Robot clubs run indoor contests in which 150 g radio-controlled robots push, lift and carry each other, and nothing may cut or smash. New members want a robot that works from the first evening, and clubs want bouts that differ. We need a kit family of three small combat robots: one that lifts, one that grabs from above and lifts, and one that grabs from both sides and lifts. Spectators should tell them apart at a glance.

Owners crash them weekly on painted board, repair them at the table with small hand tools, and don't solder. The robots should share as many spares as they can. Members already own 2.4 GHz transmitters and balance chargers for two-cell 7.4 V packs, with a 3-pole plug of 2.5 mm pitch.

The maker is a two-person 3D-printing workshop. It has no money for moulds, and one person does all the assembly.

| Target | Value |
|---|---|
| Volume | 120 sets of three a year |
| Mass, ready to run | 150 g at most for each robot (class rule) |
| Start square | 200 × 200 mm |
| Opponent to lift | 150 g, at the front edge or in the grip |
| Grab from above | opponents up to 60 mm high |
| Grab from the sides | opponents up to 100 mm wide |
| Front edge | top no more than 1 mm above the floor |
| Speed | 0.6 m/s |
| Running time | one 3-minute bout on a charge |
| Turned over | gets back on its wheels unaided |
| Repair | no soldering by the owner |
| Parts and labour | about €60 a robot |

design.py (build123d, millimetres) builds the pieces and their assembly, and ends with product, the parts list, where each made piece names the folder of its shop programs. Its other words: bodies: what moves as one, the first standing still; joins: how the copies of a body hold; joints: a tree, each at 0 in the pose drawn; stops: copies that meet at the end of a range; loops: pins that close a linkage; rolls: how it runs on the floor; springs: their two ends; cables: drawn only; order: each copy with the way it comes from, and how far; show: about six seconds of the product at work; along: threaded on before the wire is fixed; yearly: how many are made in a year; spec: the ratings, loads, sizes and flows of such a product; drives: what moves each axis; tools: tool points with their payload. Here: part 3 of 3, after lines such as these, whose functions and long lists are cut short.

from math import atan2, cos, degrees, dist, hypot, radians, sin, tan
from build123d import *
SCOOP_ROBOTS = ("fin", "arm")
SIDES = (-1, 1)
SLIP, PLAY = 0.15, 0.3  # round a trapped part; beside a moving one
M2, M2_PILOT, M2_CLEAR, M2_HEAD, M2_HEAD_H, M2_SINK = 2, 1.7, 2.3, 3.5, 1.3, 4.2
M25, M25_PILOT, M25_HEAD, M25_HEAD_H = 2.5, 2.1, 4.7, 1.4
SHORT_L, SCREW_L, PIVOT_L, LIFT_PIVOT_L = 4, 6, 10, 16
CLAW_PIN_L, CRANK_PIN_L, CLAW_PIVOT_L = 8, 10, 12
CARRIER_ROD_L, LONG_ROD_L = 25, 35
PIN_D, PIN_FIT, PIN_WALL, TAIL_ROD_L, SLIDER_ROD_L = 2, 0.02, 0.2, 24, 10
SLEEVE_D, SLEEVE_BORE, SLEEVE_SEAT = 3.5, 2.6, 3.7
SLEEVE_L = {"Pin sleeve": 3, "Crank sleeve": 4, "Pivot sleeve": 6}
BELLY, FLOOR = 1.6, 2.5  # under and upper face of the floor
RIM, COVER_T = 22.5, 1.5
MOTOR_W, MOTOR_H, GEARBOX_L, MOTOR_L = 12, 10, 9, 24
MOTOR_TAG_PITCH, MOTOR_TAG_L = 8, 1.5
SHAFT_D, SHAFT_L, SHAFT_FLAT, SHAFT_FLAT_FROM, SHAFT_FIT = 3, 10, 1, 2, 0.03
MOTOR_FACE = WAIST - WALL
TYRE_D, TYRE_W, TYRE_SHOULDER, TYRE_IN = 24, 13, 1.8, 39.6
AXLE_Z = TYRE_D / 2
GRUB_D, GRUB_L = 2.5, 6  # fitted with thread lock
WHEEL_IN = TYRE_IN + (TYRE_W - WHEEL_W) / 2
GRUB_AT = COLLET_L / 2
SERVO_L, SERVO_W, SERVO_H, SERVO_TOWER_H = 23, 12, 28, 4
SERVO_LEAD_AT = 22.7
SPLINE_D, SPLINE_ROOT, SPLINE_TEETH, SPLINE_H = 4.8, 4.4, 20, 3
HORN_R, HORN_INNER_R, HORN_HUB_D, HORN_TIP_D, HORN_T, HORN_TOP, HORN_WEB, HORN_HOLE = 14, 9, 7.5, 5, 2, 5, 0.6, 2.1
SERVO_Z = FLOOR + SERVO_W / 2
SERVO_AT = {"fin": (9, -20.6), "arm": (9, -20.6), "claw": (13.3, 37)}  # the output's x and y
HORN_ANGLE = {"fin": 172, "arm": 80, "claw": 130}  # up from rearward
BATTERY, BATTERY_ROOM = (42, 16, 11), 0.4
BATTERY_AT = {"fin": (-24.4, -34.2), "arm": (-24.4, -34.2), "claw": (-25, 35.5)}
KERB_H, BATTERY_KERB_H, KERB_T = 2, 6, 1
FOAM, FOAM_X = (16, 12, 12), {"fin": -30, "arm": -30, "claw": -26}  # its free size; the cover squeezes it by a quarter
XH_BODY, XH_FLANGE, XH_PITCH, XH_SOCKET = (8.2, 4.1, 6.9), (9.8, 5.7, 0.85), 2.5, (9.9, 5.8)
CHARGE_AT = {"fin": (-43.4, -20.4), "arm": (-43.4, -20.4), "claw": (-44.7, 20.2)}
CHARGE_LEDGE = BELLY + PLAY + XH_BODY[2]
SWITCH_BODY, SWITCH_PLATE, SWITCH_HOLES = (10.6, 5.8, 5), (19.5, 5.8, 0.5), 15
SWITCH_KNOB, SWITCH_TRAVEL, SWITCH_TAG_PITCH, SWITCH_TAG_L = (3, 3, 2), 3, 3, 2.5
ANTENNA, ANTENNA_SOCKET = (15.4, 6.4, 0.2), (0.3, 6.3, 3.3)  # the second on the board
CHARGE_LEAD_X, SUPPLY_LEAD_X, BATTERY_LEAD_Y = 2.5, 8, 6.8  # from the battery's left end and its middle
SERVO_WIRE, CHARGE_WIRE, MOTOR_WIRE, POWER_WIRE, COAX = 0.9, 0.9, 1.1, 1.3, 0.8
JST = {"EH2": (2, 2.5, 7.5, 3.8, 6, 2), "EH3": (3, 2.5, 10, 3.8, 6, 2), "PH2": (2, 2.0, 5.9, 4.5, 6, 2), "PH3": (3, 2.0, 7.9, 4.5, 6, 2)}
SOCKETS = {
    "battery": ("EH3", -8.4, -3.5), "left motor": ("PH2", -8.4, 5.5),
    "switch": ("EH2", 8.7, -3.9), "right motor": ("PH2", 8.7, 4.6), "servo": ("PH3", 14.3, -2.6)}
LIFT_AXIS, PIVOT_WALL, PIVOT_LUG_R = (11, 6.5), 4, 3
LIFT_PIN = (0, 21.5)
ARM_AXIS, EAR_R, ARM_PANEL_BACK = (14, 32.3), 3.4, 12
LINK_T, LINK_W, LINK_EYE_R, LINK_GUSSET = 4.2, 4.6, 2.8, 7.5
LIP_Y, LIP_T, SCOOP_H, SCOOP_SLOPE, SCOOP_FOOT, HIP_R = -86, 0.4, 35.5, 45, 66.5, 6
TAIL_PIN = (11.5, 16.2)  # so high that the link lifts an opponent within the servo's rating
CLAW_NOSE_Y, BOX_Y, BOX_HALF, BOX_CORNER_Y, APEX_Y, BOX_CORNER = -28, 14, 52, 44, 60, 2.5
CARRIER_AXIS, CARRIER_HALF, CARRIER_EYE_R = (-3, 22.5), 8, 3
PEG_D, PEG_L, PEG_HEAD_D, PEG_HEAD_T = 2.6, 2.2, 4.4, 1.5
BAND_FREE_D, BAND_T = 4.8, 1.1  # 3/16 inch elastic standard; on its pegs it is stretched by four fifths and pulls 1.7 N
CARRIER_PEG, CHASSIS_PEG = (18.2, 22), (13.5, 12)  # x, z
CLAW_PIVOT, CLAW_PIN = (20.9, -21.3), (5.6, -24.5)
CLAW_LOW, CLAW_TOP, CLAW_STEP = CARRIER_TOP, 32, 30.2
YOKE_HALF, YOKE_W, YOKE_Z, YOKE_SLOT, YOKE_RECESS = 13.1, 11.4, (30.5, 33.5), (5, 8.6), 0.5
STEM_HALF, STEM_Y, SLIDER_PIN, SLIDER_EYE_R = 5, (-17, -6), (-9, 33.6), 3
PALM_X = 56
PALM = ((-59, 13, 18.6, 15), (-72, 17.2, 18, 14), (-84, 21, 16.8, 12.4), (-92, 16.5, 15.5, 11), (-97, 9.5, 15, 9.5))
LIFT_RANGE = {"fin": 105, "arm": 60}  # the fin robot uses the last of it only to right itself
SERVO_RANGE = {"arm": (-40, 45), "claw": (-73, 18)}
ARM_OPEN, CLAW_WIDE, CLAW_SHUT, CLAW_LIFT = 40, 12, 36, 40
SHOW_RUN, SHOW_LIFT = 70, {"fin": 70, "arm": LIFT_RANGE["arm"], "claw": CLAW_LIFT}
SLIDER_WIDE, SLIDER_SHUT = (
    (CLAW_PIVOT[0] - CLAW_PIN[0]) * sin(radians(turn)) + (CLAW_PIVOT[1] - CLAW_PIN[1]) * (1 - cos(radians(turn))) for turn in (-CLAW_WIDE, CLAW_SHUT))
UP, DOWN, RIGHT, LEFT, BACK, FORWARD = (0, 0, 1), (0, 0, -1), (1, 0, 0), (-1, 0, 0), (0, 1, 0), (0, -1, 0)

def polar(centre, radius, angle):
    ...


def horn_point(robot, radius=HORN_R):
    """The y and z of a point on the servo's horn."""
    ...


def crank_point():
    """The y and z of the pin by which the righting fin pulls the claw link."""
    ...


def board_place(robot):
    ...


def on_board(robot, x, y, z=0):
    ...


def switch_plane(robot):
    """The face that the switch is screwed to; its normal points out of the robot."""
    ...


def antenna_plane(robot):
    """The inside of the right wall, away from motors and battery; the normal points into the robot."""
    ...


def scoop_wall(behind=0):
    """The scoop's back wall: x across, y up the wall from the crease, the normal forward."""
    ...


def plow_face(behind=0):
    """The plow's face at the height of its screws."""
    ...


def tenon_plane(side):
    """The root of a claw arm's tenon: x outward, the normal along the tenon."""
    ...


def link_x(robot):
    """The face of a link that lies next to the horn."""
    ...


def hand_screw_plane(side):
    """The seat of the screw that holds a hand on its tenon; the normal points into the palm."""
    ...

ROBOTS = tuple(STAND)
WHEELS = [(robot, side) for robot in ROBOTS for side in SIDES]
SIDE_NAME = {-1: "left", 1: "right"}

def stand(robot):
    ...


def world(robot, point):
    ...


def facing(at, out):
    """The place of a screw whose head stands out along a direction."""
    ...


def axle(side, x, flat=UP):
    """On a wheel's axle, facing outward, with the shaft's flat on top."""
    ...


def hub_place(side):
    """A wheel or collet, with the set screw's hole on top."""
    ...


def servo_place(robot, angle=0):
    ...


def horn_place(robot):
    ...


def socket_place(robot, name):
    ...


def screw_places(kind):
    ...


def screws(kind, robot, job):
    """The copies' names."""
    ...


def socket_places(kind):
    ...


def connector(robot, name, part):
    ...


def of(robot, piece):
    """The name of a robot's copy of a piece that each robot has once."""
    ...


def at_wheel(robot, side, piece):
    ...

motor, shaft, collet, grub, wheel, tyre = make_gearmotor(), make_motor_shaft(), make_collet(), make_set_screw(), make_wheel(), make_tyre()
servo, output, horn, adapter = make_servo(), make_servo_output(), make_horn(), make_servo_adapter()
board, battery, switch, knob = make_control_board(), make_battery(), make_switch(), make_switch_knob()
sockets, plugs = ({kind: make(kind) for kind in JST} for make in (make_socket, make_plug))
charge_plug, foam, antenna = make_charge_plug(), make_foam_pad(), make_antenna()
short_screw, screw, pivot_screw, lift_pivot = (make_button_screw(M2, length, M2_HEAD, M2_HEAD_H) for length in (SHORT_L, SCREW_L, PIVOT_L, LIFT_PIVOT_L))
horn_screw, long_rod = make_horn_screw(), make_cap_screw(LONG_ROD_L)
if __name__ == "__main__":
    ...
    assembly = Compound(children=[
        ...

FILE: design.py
        *[stand(robot) * facing((side * (WHEEL_IN + GRUB_AT), 0, AXLE_Z + SHAFT_FLAT + GRUB_L), UP) * grub for robot, side in WHEELS],  # Set screw
        *[stand(robot) * hub_place(side) * wheel for robot, side in WHEELS],  # Wheel
        *[stand(robot) * axle(side, TYRE_IN + TYRE_W / 2) * tyre for robot, side in WHEELS],  # Tyre
        *[stand(robot) * servo_place(robot) * servo for robot in ROBOTS],  # Servo
        *[stand(robot) * servo_place(robot) * adapter for robot in ROBOTS],  # Servo adapter
        *[stand(robot) * horn_place(robot) * output for robot in ROBOTS],  # Servo output
        *[stand(robot) * horn_place(robot) * horn for robot in ROBOTS],  # Horn
        *[stand(robot) * Pos(*BATTERY_AT[robot], FLOOR) * battery for robot in ROBOTS],  # Battery
        *[stand(robot) * Pos(*CHARGE_AT[robot], CHARGE_LEDGE) * charge_plug for robot in ROBOTS],  # Charge plug
        *[stand(robot) * Pos(FOAM_X[robot], BATTERY_AT[robot][1], RIM) * foam for robot in ROBOTS],  # Foam pad
        *[stand(robot) * antenna_plane(robot).location * antenna for robot in ROBOTS],  # Antenna
        *[stand(robot) * switch_plane(robot).location * switch for robot in ROBOTS],  # Switch
        *[stand(robot) * switch_plane(robot).location * knob for robot in ROBOTS],  # Switch knob
        *[stand(robot) * board_place(robot) * board for robot in ROBOTS],  # Control board
        *[place * sockets["EH2"] for place in socket_places("EH2")],  # EH2 socket
        *[place * sockets["EH3"] for place in socket_places("EH3")],  # EH3 socket
        *[place * sockets["PH3"] for place in socket_places("PH3")],  # PH3 socket
        *[place * sockets["PH2"] for place in socket_places("PH2")],  # PH2 socket
        *[place * plugs["EH2"] for place in socket_places("EH2")],  # EH2 plug
        *[place * plugs["EH3"] for place in socket_places("EH3")],  # EH3 plug
        *[place * plugs["PH3"] for place in socket_places("PH3")],  # PH3 plug
        *[place * plugs["PH2"] for place in socket_places("PH2")],  # PH2 plug
        *[place * screw for place in screw_places("Screw")],  # Screw
        *[place * short_screw for place in screw_places("Short screw")],  # Short screw
        *[place * pivot_screw for place in screw_places("Pivot screw")],  # Pivot screw
        *[place * lift_pivot for place in screw_places("Lift pivot screw")],  # Lift pivot screw
        *[stand(robot) * horn_place(robot) * Pos(0, 0, SPLINE_H + HORN_WEB) * horn_screw for robot in ROBOTS],  # Horn screw
    ])


# ---------------------------------------------------------------- the product

ORANGE, YELLOW, GREEN, MID_GREEN, DARK_GREEN, PURPLE, BLACK, WHITE = "#f07c08", "#e6e010", "#72c814", "#2c9418", "#0a7040", "#5c2488", "#26282a", "#f0eee6"
CHASSIS = {"fin": "Orange chassis-1", "arm": "Yellow chassis-1", "claw": "Claw chassis-1"}
COVERS = {"fin": ["Purple left cover-1", "Purple right cover-1"], "arm": ["Green left cover-1", "Green right cover-1"]}
BATTERY_COVER = {"fin": COVERS["fin"][0], "arm": COVERS["arm"][0], "claw": "Claw cover-1"}
BEAMS = {"fin": ["Left fin beam-1", "Right fin beam-1"], "arm": ["Left ear beam-1", "Right ear beam-1"]}
PANEL = {"fin": "Fin panel-1", "arm": "Arm panel-1"}
LINK = {"fin": "Lift link-1", "arm": "Clamp link-1", "claw": "Claw link-1"}
MOTOR = "N20 gear motor 50:1, 6 V, 600 rpm, 1.6 A stall"
SERVO = "micro servo, metal gears, 7.4 V, 0.84 N m, 1.5 A stall"
SWITCH = "slide switch 12 V 3 A"
X_AXIS, Z_AXIS = [1, 0, 0], [0, 0, 1]


def printed(folder, colour):
    return {"folder": folder, "material": "PETG", "finish": f"{colour} plastic"}


def thread(male, d, pitch, start, end):
    return {"male": male, "d": d, "pitch": pitch, "from": list(start), "to": list(end)}


def self_tapper(name, d, length, finish="steel"):
    shank = thread(True, d, -0.4 if d == M2 else -0.45, (0, 0, 0), (0, 0, -length))
    return {"bought": f"{name} M{d:g} x {length}, thread-forming", "material": "steel", "finish": finish, "threads": [shank]}


pieces = {
    "Orange chassis": printed("chassis", ORANGE), "Yellow chassis": printed("chassis", YELLOW),
    "Purple left cover": printed("left_cover", PURPLE), "Green left cover": printed("left_cover", MID_GREEN),
    "Purple right cover": printed("right_cover", PURPLE), "Green right cover": printed("right_cover", MID_GREEN),
    **{name: printed(name.lower().replace(" ", "_"), colour) for colour, names in {
        GREEN: ["Scoop"],
        DARK_GREEN: ["Left fin beam", "Right fin beam"],
        YELLOW: ["Fin panel", "Arm panel", "Left ear beam", "Right ear beam", "Left curved arm", "Right curved arm", "Lift link", "Clamp link"],
        ORANGE: ["Claw cover", "Plow", "Carrier", "Claw link", "Left hand", "Right hand"],
        BLACK: ["Claw chassis", "Motor retainer", "Slider", "Righting fin", "Left claw arm", "Right claw arm", "Wheel", "Servo adapter"]}.items() for name in names},
    "Collet": {"folder": "collet", "material": "aluminium 6061-T6", "finish": "aluminium"},
    "Control board": {"folder": "control_board", "material": "FR4", "finish": "blue plastic"},
    "Gearmotor": {"bought": MOTOR, "material": "steel", "finish": "steel", "grams": 9.3},
    "Motor shaft": {"bought": MOTOR, "material": "steel", "finish": "steel", "grams": 0.7},
    "Tyre": {"bought": "rubber tyre 24 x 13, block tread", "material": "rubber", "finish": "black rubber", "grams": 2.8},
    "Servo": {"bought": SERVO, "material": "ABS", "finish": "black plastic", "grams": 12},
    "Servo output": {"bought": SERVO, "material": "steel", "finish": "brass", "grams": 1,
                     "threads": [thread(False, M2, 0.4, (0, 0, SPLINE_H), (0, 0, SPLINE_H - SCREW_L - 1))]},
    "Horn": {"bought": "aluminium servo horn, 20 teeth", "material": "aluminium", "finish": "aluminium", "grams": 0.8},
    "Battery": {"bought": "lithium polymer battery 2S 7.4 V 200 mAh 30C, supply lead and charge lead", "material": "PVC", "finish": "#3f86b8 plastic", "grams": 13},
    "Charge plug": {"bought": "JST XH plug, 3 poles", "material": "PA6", "finish": f"{WHITE} plastic", "grams": 0.25},
    "Foam pad": {"bought": "self-adhesive foam pad {} x {} x {}".format(*FOAM), "material": "foam", "finish": "black rubber", "grams": 0.2},
    "Antenna": {"bought": "self-adhesive film antenna 2.4 GHz, on a coaxial lead with U.FL plug", "material": "PET", "finish": "black plastic", "grams": 0.1},
    "Switch": {"bought": SWITCH, "material": "steel", "finish": "steel", "grams": 1.2},
    "Switch knob": {"bought": SWITCH, "material": "PA6", "finish": "black plastic", "grams": 0.1},
    **{f"{kind} {part}": {"bought": f"JST {kind[:2]} connector, {kind[2]} poles", "material": "PA6", "finish": f"{WHITE} plastic", "grams": 0.15}
       for kind in JST for part in ("socket", "plug")},
    "Cable tie": {"bought": "cable tie 2.5 x 100, trimmed", "material": "PA6", "finish": "black plastic", "grams": 0.2, "flexible": True},
    "Elastic band": {"bought": f"elastic band, {BAND_FREE_D} free bore x {BAND_T}", "material": "rubber", "finish": "#8a7f80 rubber", "grams": 0.05},
    "Screw": self_tapper("button head screw", M2, SCREW_L),
    "Short screw": self_tapper("button head screw", M2, SHORT_L),
    "Pivot screw": self_tapper("button head screw", M2, PIVOT_L),
    "Lift pivot screw": self_tapper("button head screw", M2, LIFT_PIVOT_L),
    "Claw pin screw": self_tapper("button head screw", M25, CLAW_PIN_L, "blackened steel"),
    "Claw pivot screw": self_tapper("button head screw", M25, CLAW_PIVOT_L, "blackened steel"),
    "Crank screw": self_tapper("button head screw", M25, CRANK_PIN_L, "blackened steel"),
    **{name: {"bought": f"spacer sleeve {SLEEVE_D} x {SLEEVE_BORE} x {length}", "material": "brass", "finish": "brass"} for name, length in SLEEVE_L.items()},
    **{name: {"bought": f"light slotted spring pin {PIN_D} x {length}, ISO 13337", "material": "steel", "finish": "blackened steel"}
       for name, length in (("Tail rod", TAIL_ROD_L), ("Slider rod", SLIDER_ROD_L))},
    "Carrier rod": self_tapper("socket head screw", M2, CARRIER_ROD_L),
    "Long rod": self_tapper("socket head screw", M2, LONG_ROD_L),
    "Horn screw": {"bought": "ISO7045 M2x6"},
    "Set screw": {"bought": "ISO4026 M2.5x6"},
}

bodies, joints, loops, drives, joins, order = {"chassis": list(CHASSIS.values())}, [], [], [], [], []


def joint(name, on, copies, robot, at, axis, kind="hinge", **more):
    """A body, and the joint of the same name that carries it."""
    bodies[name] = copies
    joints.append({"name": name, "type": kind, "on": on, "moves": name, "at": world(robot, at), "axis": list(axis), **more})


def servo_drive(robot, name, rated, speed, **more):
    drives.append({"joint": name, "by": [of(robot, "Servo"), of(robot, "Servo output")], "rated": rated, "peak": round(3 * rated, 2), "speed": speed, **more})


for robot, side in WHEELS:
    name = f"{robot} {SIDE_NAME[side]} wheel"
    turning = [at_wheel(robot, side, piece) for piece in ("Motor shaft", "Collet", "Set screw", "Wheel", "Tyre")]
    joint(name, "chassis", turning, robot, (side * WHEEL_IN, 0, AXLE_Z), X_AXIS)
    joins.append([at_wheel(robot, side, "Collet"), at_wheel(robot, side, "Wheel"), "press"])
    drives.append({"joint": name, "by": [at_wheel(robot, side, "Gearmotor"), at_wheel(robot, side, "Motor shaft")], "rated": 0.02, "peak": 0.084, "speed": 3600})

for robot in ROBOTS:
    on_horn, on_link = [of(robot, piece) for piece in ("Servo output", "Horn", "Horn screw")], [LINK[robot]]
    if robot == "claw":
        on_horn += ["Righting fin-1", *screws("Screw", robot, "horn"), "Crank sleeve-1", "Crank screw-1"]
    else:
        on_link += screws("Pivot screw", robot, "horn")
    joint(f"{robot} servo", "chassis", on_horn, robot, (*SERVO_AT[robot], SERVO_Z), X_AXIS, **({} if robot == "fin" else {"range": list(SERVO_RANGE[robot])}))
    pin = (0, *crank_point()) if robot == "claw" else (link_x(robot) - LINK_T / 2, *horn_point(robot))
    joint(f"{robot} link", f"{robot} servo", on_link, robot, pin, X_AXIS)
    face = switch_plane(robot)
    joint(f"{robot} switch", "chassis", [of(robot, "Switch knob")], robot, face.origin, -face.x_dir, "slide", range=[0, SWITCH_TRAVEL],
          holds_by=[of(robot, "Switch knob"), of(robot, "Switch")])
    joins += [[connector(robot, name, "socket"), of(robot, "Control board"), "solder"] for name in SOCKETS]
    joins += [[of(robot, "Foam pad"), BATTERY_COVER[robot], "glue"], [of(robot, "Antenna"), CHASSIS[robot], "glue"]]

# The arm robot's one servo shuts the arms first and then lifts; the claw robot's does likewise.
ARM_SERVO = [of("arm", "Servo output"), of("arm", "Servo")]
for robot, top in LIFT_RANGE.items():
    lifter = [*BEAMS[robot], PANEL[robot], of(robot, "Scoop"), of(robot, "Long rod"), *screws("Screw", robot, "panel"), *screws("Screw", robot, "scoop")]
    joint(f"{robot} lift", "chassis", lifter, robot, (0, *LIFT_AXIS), LEFT, range=[0, top], **({"after": {"arm clamp": 0}, "holds_by": ARM_SERVO} if robot == "arm" else {}))
joint("arm clamp", "arm lift", ["Left curved arm-1", "Right curved arm-1", "Tail rod-1"], "arm", (0, *ARM_AXIS), LEFT,
      range=[0, ARM_OPEN], after={"arm lift": 0}, holds_by=ARM_SERVO)
joins += [["Tail rod-1", "Left curved arm-1", "press"], ["Tail rod-1", "Right curved arm-1", "press"], ["Slider rod-1", "Slider-1", "press"]]
loops.append({"between": ["fin link", "fin lift"], "at": world("fin", (0, *LIFT_PIN)), "axis": X_AXIS})
loops.append({"between": ["arm link", "arm clamp"], "at": world("arm", (0, *TAIL_PIN)), "axis": X_AXIS})

joint("claw lift", "chassis", ["Carrier-1", "Pivot sleeve-1", "Pivot sleeve-2", "Claw pivot screw-1", "Claw pivot screw-2"], "claw", (0, *CARRIER_AXIS), LEFT,
      range=[0, CLAW_LIFT], after={"claw slider": SLIDER_SHUT})
joint("claw slider", "claw lift", ["Slider-1", "Slider rod-1", *screws("Pivot screw", "claw", "slider")], "claw", (0, sum(STEM_Y) / 2, CLAW_STEP), BACK, "slide",
      range=[SLIDER_WIDE, SLIDER_SHUT], after={"claw lift": 0}, holds_by=[of("claw", "Servo output"), of("claw", "Servo")])
loops.append({"between": ["claw link", "claw slider"], "at": world("claw", (0, *SLIDER_PIN)), "axis": X_AXIS})
for n, side in enumerate(SIDES, 1):
    name = SIDE_NAME[side]
    copies = [f"{name.title()} claw arm-1", f"{name.title()} hand-1", f"Cable tie-{n}", f"Pin sleeve-{n}", f"Claw pin screw-{n}", *screws("Screw", "claw", side)]
    joint(f"{name} claw", "claw lift", copies, "claw", (side * CLAW_PIVOT[0], CLAW_PIVOT[1], CLAW_LOW), (0, 0, -side))
    loops.append({"between": ["claw slider", f"{name} claw"], "type": "slot", "along": X_AXIS,
                  "at": world("claw", (side * CLAW_PIN[0], CLAW_PIN[1], YOKE_Z[0])), "axis": Z_AXIS})
    joins.append([f"Cable tie-{n}", f"{name.title()} hand-1", "tie"])

servo_drive("fin", "fin lift", 0.33, 400)
servo_drive("arm", "arm servo", 0.28, 600)
servo_drive("claw", "claw servo", 0.28, 600)

stops = [
    *({"joint": "fin lift", "at": 0, "between": [beam, CHASSIS["fin"]]} for beam in BEAMS["fin"]),
    *({"joint": "arm lift", "at": at, "between": [beam, CHASSIS["arm"]]} for at in (0, LIFT_RANGE["arm"]) for beam in BEAMS["arm"]),
    {"joint": "arm clamp", "at": 0, "between": ["Left curved arm-1", of("arm", "Scoop")]},
    {"joint": "arm clamp", "at": ARM_OPEN, "between": ["Left curved arm-1", PANEL["arm"]]},
    *({"joint": "claw lift", "at": at, "between": ["Carrier-1", CHASSIS["claw"]]} for at in (0, CLAW_LIFT)),
    {"joint": "claw slider", "at": SLIDER_WIDE, "between": ["Slider rod-1", "Carrier-1"]},
    {"joint": "claw slider", "at": SLIDER_SHUT, "between": ["Slider-1", "Carrier-1"]}]


def put(copies, way=UP, travel=45, **more):
    return {"put": [copies] if isinstance(copies, str) else list(copies), "from": list(way), "travel": travel, **more}


def group(name, steps, *way, **more):
    return [{"group": name, "steps": steps}, put(f"@{name}", *way, **more)]


def base_steps(robot):
    """What goes into a chassis before its mechanism; in a scoop robot, some of it slides in under a shoulder."""
    out = switch_plane(robot).z_dir
    tucked = lambda x, z: {"path": [[0, 0, z], [x, 0, 0], [0, 0, 40]]} if robot in SCOOP_ROBOTS else {}
    return [
        put(CHASSIS[robot]),
        put(screws("Short screw", robot, "skids"), DOWN, 10),
        put(of(robot, "Antenna"), path=[[-6, 0, 0], [0, 0, 40]]),
        *(put([at_wheel(robot, side, "Gearmotor"), at_wheel(robot, side, "Motor shaft")]) for side in SIDES),
        put([of(robot, "Switch"), of(robot, "Switch knob")], out, 20),
        put(screws("Short screw", robot, "switch"), out, 10),
        put(of(robot, "Battery"), **tucked(2.5, BATTERY_KERB_H + PLAY)),
        put(of(robot, "Charge plug"), **tucked(5.5, XH_BODY[2] + SLIP)),
        *group(f"{robot} board", [{"put": [of(robot, "Control board")]}, put([connector(robot, name, "socket") for name in SOCKETS], UP, 10)], **tucked(4, 2)),
        put(screws("Screw", robot, "board"))]


def cover_steps(robot, **way):
    """The cover over the battery, with its foam pad."""
    return group(f"{robot} cover", [{"put": [BATTERY_COVER[robot]]}, put(of(robot, "Foam pad"), DOWN, 15)], **way)


def servo_steps(robot):
    """The servo with its adapter, and its horn with what that drives, built on the bench."""
    if robot == "claw":
        driven, way, pins = "Righting fin-1", RIGHT, screws("Screw", robot, "horn")
    else:
        driven, way, pins = LINK[robot], (0, *polar((0, 0), -1, HORN_ANGLE[robot])), screws("Pivot screw", robot, "horn")
    return [
        {"put": [of(robot, "Servo"), of(robot, "Servo output")]},
        put(of(robot, "Servo adapter"), RIGHT, 25),
        put(screws("Screw", robot, "servo"), LEFT, 20),
        *group(f"{robot} horn", [{"put": [driven]}, put(of(robot, "Horn"), way, 25), put(pins, RIGHT, 12)], LEFT, 30),
        put(of(robot, "Horn screw"), LEFT, 12)]


def plug_step(robot):
    return put([connector(robot, name, "plug") for name in SOCKETS], UP, 25)


def wheel_steps(robot):
    steps = []
    for side in SIDES:
        collet, wheel, grub, tyre = (at_wheel(robot, side, piece) for piece in ("Collet", "Wheel", "Set screw", "Tyre"))
        steps += [*group(f"{robot} {SIDE_NAME[side]} hub", [{"put": [wheel]}, put(collet, (-side, 0, 0), 15)], (side, 0, 0), 15),
                  put(grub, UP, 20), put(tyre, (side, 0, 0), 20)]
    return steps


for robot in SCOOP_ROBOTS:
    order += [
        *base_steps(robot),
        *group(f"{robot} servo", servo_steps(robot)),
        put(screws("Screw", robot, "adapter")),
        plug_step(robot),
        *group(f"{robot} lifter", [{"put": [PANEL[robot]]}, put(BEAMS[robot][0], LEFT, 15), put(BEAMS[robot][1], RIGHT, 15),
                                    put(screws("Screw", robot, "panel"), UP, 10)]),
        *(put(screws("Lift pivot screw", robot, side), (side, 0, 0), 35) for side in SIDES),
        *([put("Long rod-1", LEFT, 70)] if robot == "fin" else []),
        *cover_steps(robot),
        put(COVERS[robot][1]),
        put(screws("Screw", robot, "covers"), UP, 10),
        put(of(robot, "Scoop"), path=[[0, -20, 0], [0, 0, 60]]),
        put(screws("Screw", robot, "scoop"), scoop_wall().z_dir, 10),
        *([put(["Left curved arm-1", "Right curved arm-1"], path=[[0, 0, 3], [0, 5, 0], [0, 0, 60]]),
           put("Long rod-2", LEFT, 70), put("Tail rod-1", LEFT, 70)] if robot == "arm" else []),
        *wheel_steps(robot)]

order += [
    *base_steps("claw"),
    put(["Motor retainer-1", "Motor retainer-2"]),
    put(screws("Screw", "claw", "retainers"), UP, 10),
    put("Carrier-1"),
    put("Carrier rod-1", LEFT, 60),
    {"put": ["Elastic band-1", "Elastic band-2"], "in_place": "wound"}]  # each is stretched over two pegs by hand
for n, side in enumerate(SIDES, 1):
    name = SIDE_NAME[side].title()
    order += [
        *group(f"{name} claw", [{"put": [f"{name} claw arm-1"]}, put(f"{name} hand-1", tenon_plane(side).z_dir, 20),
                                put(screws("Screw", "claw", side), hand_screw_plane(side).z_dir, 10), {"put": [f"Cable tie-{n}"], "in_place": "tied"}]),
        put(f"Pivot sleeve-{n}", UP, 15),
        put(f"Claw pivot screw-{n}", UP, 15)]

order += [
    put("Slider-1"),
    put("Slider rod-1", LEFT, 60),
    put(["Pin sleeve-1", "Pin sleeve-2"], UP, 15),
    put(["Claw pin screw-1", "Claw pin screw-2"], UP, 15),
    plug_step("claw"),
    *group("claw servo", [*servo_steps("claw"), put(LINK["claw"], LEFT, 10), put("Crank sleeve-1", LEFT, 10), put("Crank screw-1", LEFT, 15)]),
    put(screws("Screw", "claw", "adapter")),
    put(screws("Pivot screw", "claw", "slider"), LEFT, 15),
    *cover_steps("claw", path=[[0, -1.6, 0], [0, 0, 14], [0, 70, 0]]),
    put(screws("Screw", "claw", "cover"), UP, 10),
    put("Plow-1", FORWARD, 25),
    put(screws("Screw", "claw", "plow"), plow_face().z_dir, 10),
    *wheel_steps("claw")]

# Electrics, the same in each robot
#   7.4 V rail: battery (2S, 200 mAh, 6 A) -> battery plug (3 A) -> fuse (3 A) -> switch plug -> slide switch (3 A) -> board
#     left and right gear motor, pulsed to 6 V, 1.6 A at stall and 2.2 A in a pulse: the board's two DRV8212P bridges (4 A each), by the motor leads (plugs 2 A)
#     servo, 1.5 A at stall: from the rail, pulses from the radio module, by the servo lead; it returns through a shunt that the module reads
#     Both motors at stall take 2.6 A from the rail; while the servo pulls, the module shortens their pulses and keeps the sum under 3 A.
#     When the shunt shows a stall, the lift is on its stop with an opponent in the jaws: the module backs the servo off until the current falls.
#     return: through the board's protector, which watches each cell by the supply lead's third wire
#   3.3 V rail: the board's regulator, 250 mA, for the radio module and the power lamp; a coaxial lead runs from the module to the antenna
#   The switch cuts every drive; the module lets the bridges coast when the signal is lost.
#   The battery stays plugged in; a balance charger's lead goes onto the charge plug in the belly.

# Each lead's way: the step from one of its wires to the next, then points on its middle line
WAYS = {
    "scoop": {
        "servo": ((0.7, -0.1, 0.9), (31.5, -9.5, 11.5), (27.5, -8, 13.5), (16, -9, 10.5), (8, -8.5, 9), (-2, -7, 9.5), (-6, -7.5, 18), (-8, -13.5, 21.5)),
        "battery": ((-0.5, 1.9, 0.2), (-35.5, -24.5, 20), (-31, -21.5, 21)),
        "charge": ((1.8, 0, 0), (-43, -25, 17), (-43, -20.5, 15.5)),
        "left motor": ((1.1, 2.1, 1.3), (-26.5, -14, 20.5), (-24, -19, 17.5), (-22.5, -16.5, 11), (-18, -11, 11), (-14.5, -8.5, 13), (-12, -5, 13)),
        "right motor": ((-0.6, 1.3, -0.5), (-10, -7, 20), (-7.5, -2, 15.5), (-3, -1, 10.5), (3.5, -0.5, 9.5)),
        "switch": ((-0.1, -0.3, -1.6), (-10, -15.5, 21), (-9, -9.5, 19.5), (-5.5, -4.5, 13), (2.5, -6.5, 8), (11, -8.5, 6.5), (17, -7.5, 10), (27, -8, 17), (31.5, -14.5, 19.5), (34, -19, 18.5), (39, -22, 16)),
        "antenna": ((0, 0, 0), (-12.5, -7.5, 9), (-6, -6.5, 7.5), (3, -7.5, 5), (8, -8, 4.5), (19, -8, 6.5), (26, -6, 17), (28, -7.5, 20), (31.5, -12, 21), (39, -21.5, 19.5), (43.5, -26.5, 19))},
    "claw": {
        "servo": ((-0.7, 1.3, 0), (32.5, 44, 21), (32.5, 31.5, 18), (31, 25.5, 18), (27.5, 18.5, 19.5), (21.5, 12.5, 21.5), (14.5, 9, 22), (8.5, 9, 21.5), (1, 12, 21)),
        "battery": ((0.1, 2.6, -0.1), (-32.5, 22, 20.5), (-27, 16, 21)),
        "charge": ((1.1, 0, 0), (-44.5, 22.5, 17.5)),
        "left motor": ((-0.3, 1.3, -1), (-21, 21, 21), (-16, 15, 19), (-12, 7, 17.5)),
        "right motor": ((0.2, 1.1, -0.8), (-5.5, 20.5, 20.5), (-1, 16.5, 21), (2.5, 13.5, 19.5), (11, 8, 18.5)),
        "switch": ((1.1, 1.1, 0), (-8, 18.5, 21.5), (-10, 30.5, 19), (-12, 37.5, 17.5)),
        "antenna": ((0, 0, 0), (-8, 26, 10), (-2, 25, 10), (9.5, 19.5, 10.5), (20.5, 15, 14), (31.5, 14, 15), (41.5, 20.5, 16.5))}}


def plug_pins(robot, name):
    """Where the wires leave a plug."""
    pins, pitch, _, _, height, proud = JST[SOCKETS[name][0]]
    return row((socket_place(robot, name) * Pos(0, 0, height + proud)).position, (0, pitch, 0), pins)


def row(middle, step, count):
    return [Vector(middle) + Vector(step) * (k - (count - 1) / 2) for k in range(count)]


def leads(robot):
    """Name, wire size and colours of each lead; where its wires start and which way; where they end and which way."""
    (battery_x, battery_y), (servo_x, servo_y), face = BATTERY_AT[robot], SERVO_AT[robot], switch_plane(robot)
    toward_board = 1 if robot in SCOOP_ROBOTS else -1
    on_battery = lambda x, d: row((battery_x - BATTERY[0] / 2 + x, battery_y + toward_board * BATTERY_LEAD_Y, FLOOR + BATTERY[2]), (toward_board * d, 0, 0), 3)
    motor_tags = lambda side: row((side * (MOTOR_FACE - MOTOR_L - MOTOR_TAG_L), 0, AXLE_Z), (0, MOTOR_TAG_PITCH, 0), 2)
    switch_tags = row(face.from_local_coords((SWITCH_TAG_PITCH / 2, 0, -SWITCH_BODY[2] - SWITCH_TAG_L)), face.x_dir * SWITCH_TAG_PITCH, 2)
    at_servo = row((servo_x + SERVO_LEAD_AT, servo_y + SERVO_W / 2, SERVO_Z), (SERVO_WIRE, 0, 0), 3)
    at_antenna = antenna_plane(robot).from_local_coords((0, 0, ANTENNA[2] + COAX / 2))
    three, two = ("red", "white", "black"), ("black", "red")
    return [
        ("servo", SERVO_WIRE, ("orange", "red", "brown"), at_servo, BACK, plug_pins(robot, "servo"), DOWN),
        ("battery", POWER_WIRE, three, on_battery(SUPPLY_LEAD_X, POWER_WIRE)[::-1], UP, plug_pins(robot, "battery"), DOWN),
        ("charge", CHARGE_WIRE, three, on_battery(CHARGE_LEAD_X, CHARGE_WIRE)[::toward_board], UP, row((*CHARGE_AT[robot], CHARGE_LEDGE + XH_FLANGE[2]), (XH_PITCH, 0, 0), 3), DOWN),
        ("left motor", MOTOR_WIRE, two, plug_pins(robot, "left motor"), UP, motor_tags(-1), None),
        ("right motor", MOTOR_WIRE, two, plug_pins(robot, "right motor"), UP, motor_tags(1), None),
        ("switch", POWER_WIRE, ("red", "red"), plug_pins(robot, "switch"), UP, switch_tags, None),
        ("antenna", COAX, ("grey",), [on_board(robot, *ANTENNA_SOCKET)], RIGHT, [at_antenna], -antenna_plane(robot).x_dir)]


def harness(robot):
    wires = []
    for name, d, colours, starts, out, ends, into in leads(robot):
        apart, *way = WAYS["scoop" if robot in SCOOP_ROBOTS else robot][name]
        for colour, *points in zip(colours, starts, *(row(spot, apart, len(colours)) for spot in way), ends):
            headings = [out, *(after - before for before, after in zip(points, points[2:])), into or points[-1] - points[-2]]
            through = [["chassis", world(robot, point), list(heading)] for point, heading in zip(points, headings)]
            wires.append({"d": d, "finish": f"{colour} rubber", "through": through})
    return wires


def scene(seconds, roll=0, arms=0, claws=0, lifted=0):
    """One move of the show."""
    lifts = {f"{robot} lift": lifted * top for robot, top in SHOW_LIFT.items()}
    return {"move": {"roll": roll, "arm clamp": arms, "claw slider": claws, **lifts}, "seconds": seconds}


show = [
    scene(0.7, arms=ARM_OPEN, claws=SLIDER_WIDE), scene(1.2, SHOW_RUN, ARM_OPEN, SLIDER_WIDE), scene(0.7, SHOW_RUN, claws=SLIDER_SHUT),
    scene(1.2, SHOW_RUN, claws=SLIDER_SHUT, lifted=1), scene(1, SHOW_RUN, claws=SLIDER_SHUT), scene(1.2)]

product = {
    "name": "150 g combat robot kits: fin, arm and claw",
    "yearly": 120,  # sets of three, an estimate
    "pieces": pieces,
    "bodies": bodies,
    "joins": joins,
    "joints": joints,
    "loops": loops,
    "drives": drives,
    "springs": [{"copy": f"Elastic band-{n}", "from": ["chassis", world("claw", (side * CHASSIS_PEG[0], CLAW_NOSE_Y - PEG_L / 2, CHASSIS_PEG[1]))],
                 "to": ["claw lift", world("claw", (side * CARRIER_PEG[0], CLAW_NOSE_Y - PEG_L / 2, CARRIER_PEG[1]))]} for n, side in enumerate(SIDES, 1)],
    "rolls": {"along": list(FORWARD), "wheels": [[f"{robot} {SIDE_NAME[side]} wheel", at_wheel(robot, side, "Tyre")] for robot, side in WHEELS]},
    "cables": [cable for robot in ROBOTS for cable in harness(robot)],
    "tools": [{"on": of(robot, "Scoop"), "at": world(robot, (0, LIP_Y, LIP_T)), "payload_kg": 0.15} for robot in SCOOP_ROBOTS]
             + [{"on": "Right hand-1", "at": world("claw", (PALM_X, PALM[1][0], PALM[1][2])), "payload_kg": 0.15}],
    "order": order,
    "show": show,
    "stops": stops,
    "spec": {"grams": 3 * 147, "volts": 7.4},  # an estimate: each robot just under its class limit of 150 g, with the prints' infill
}
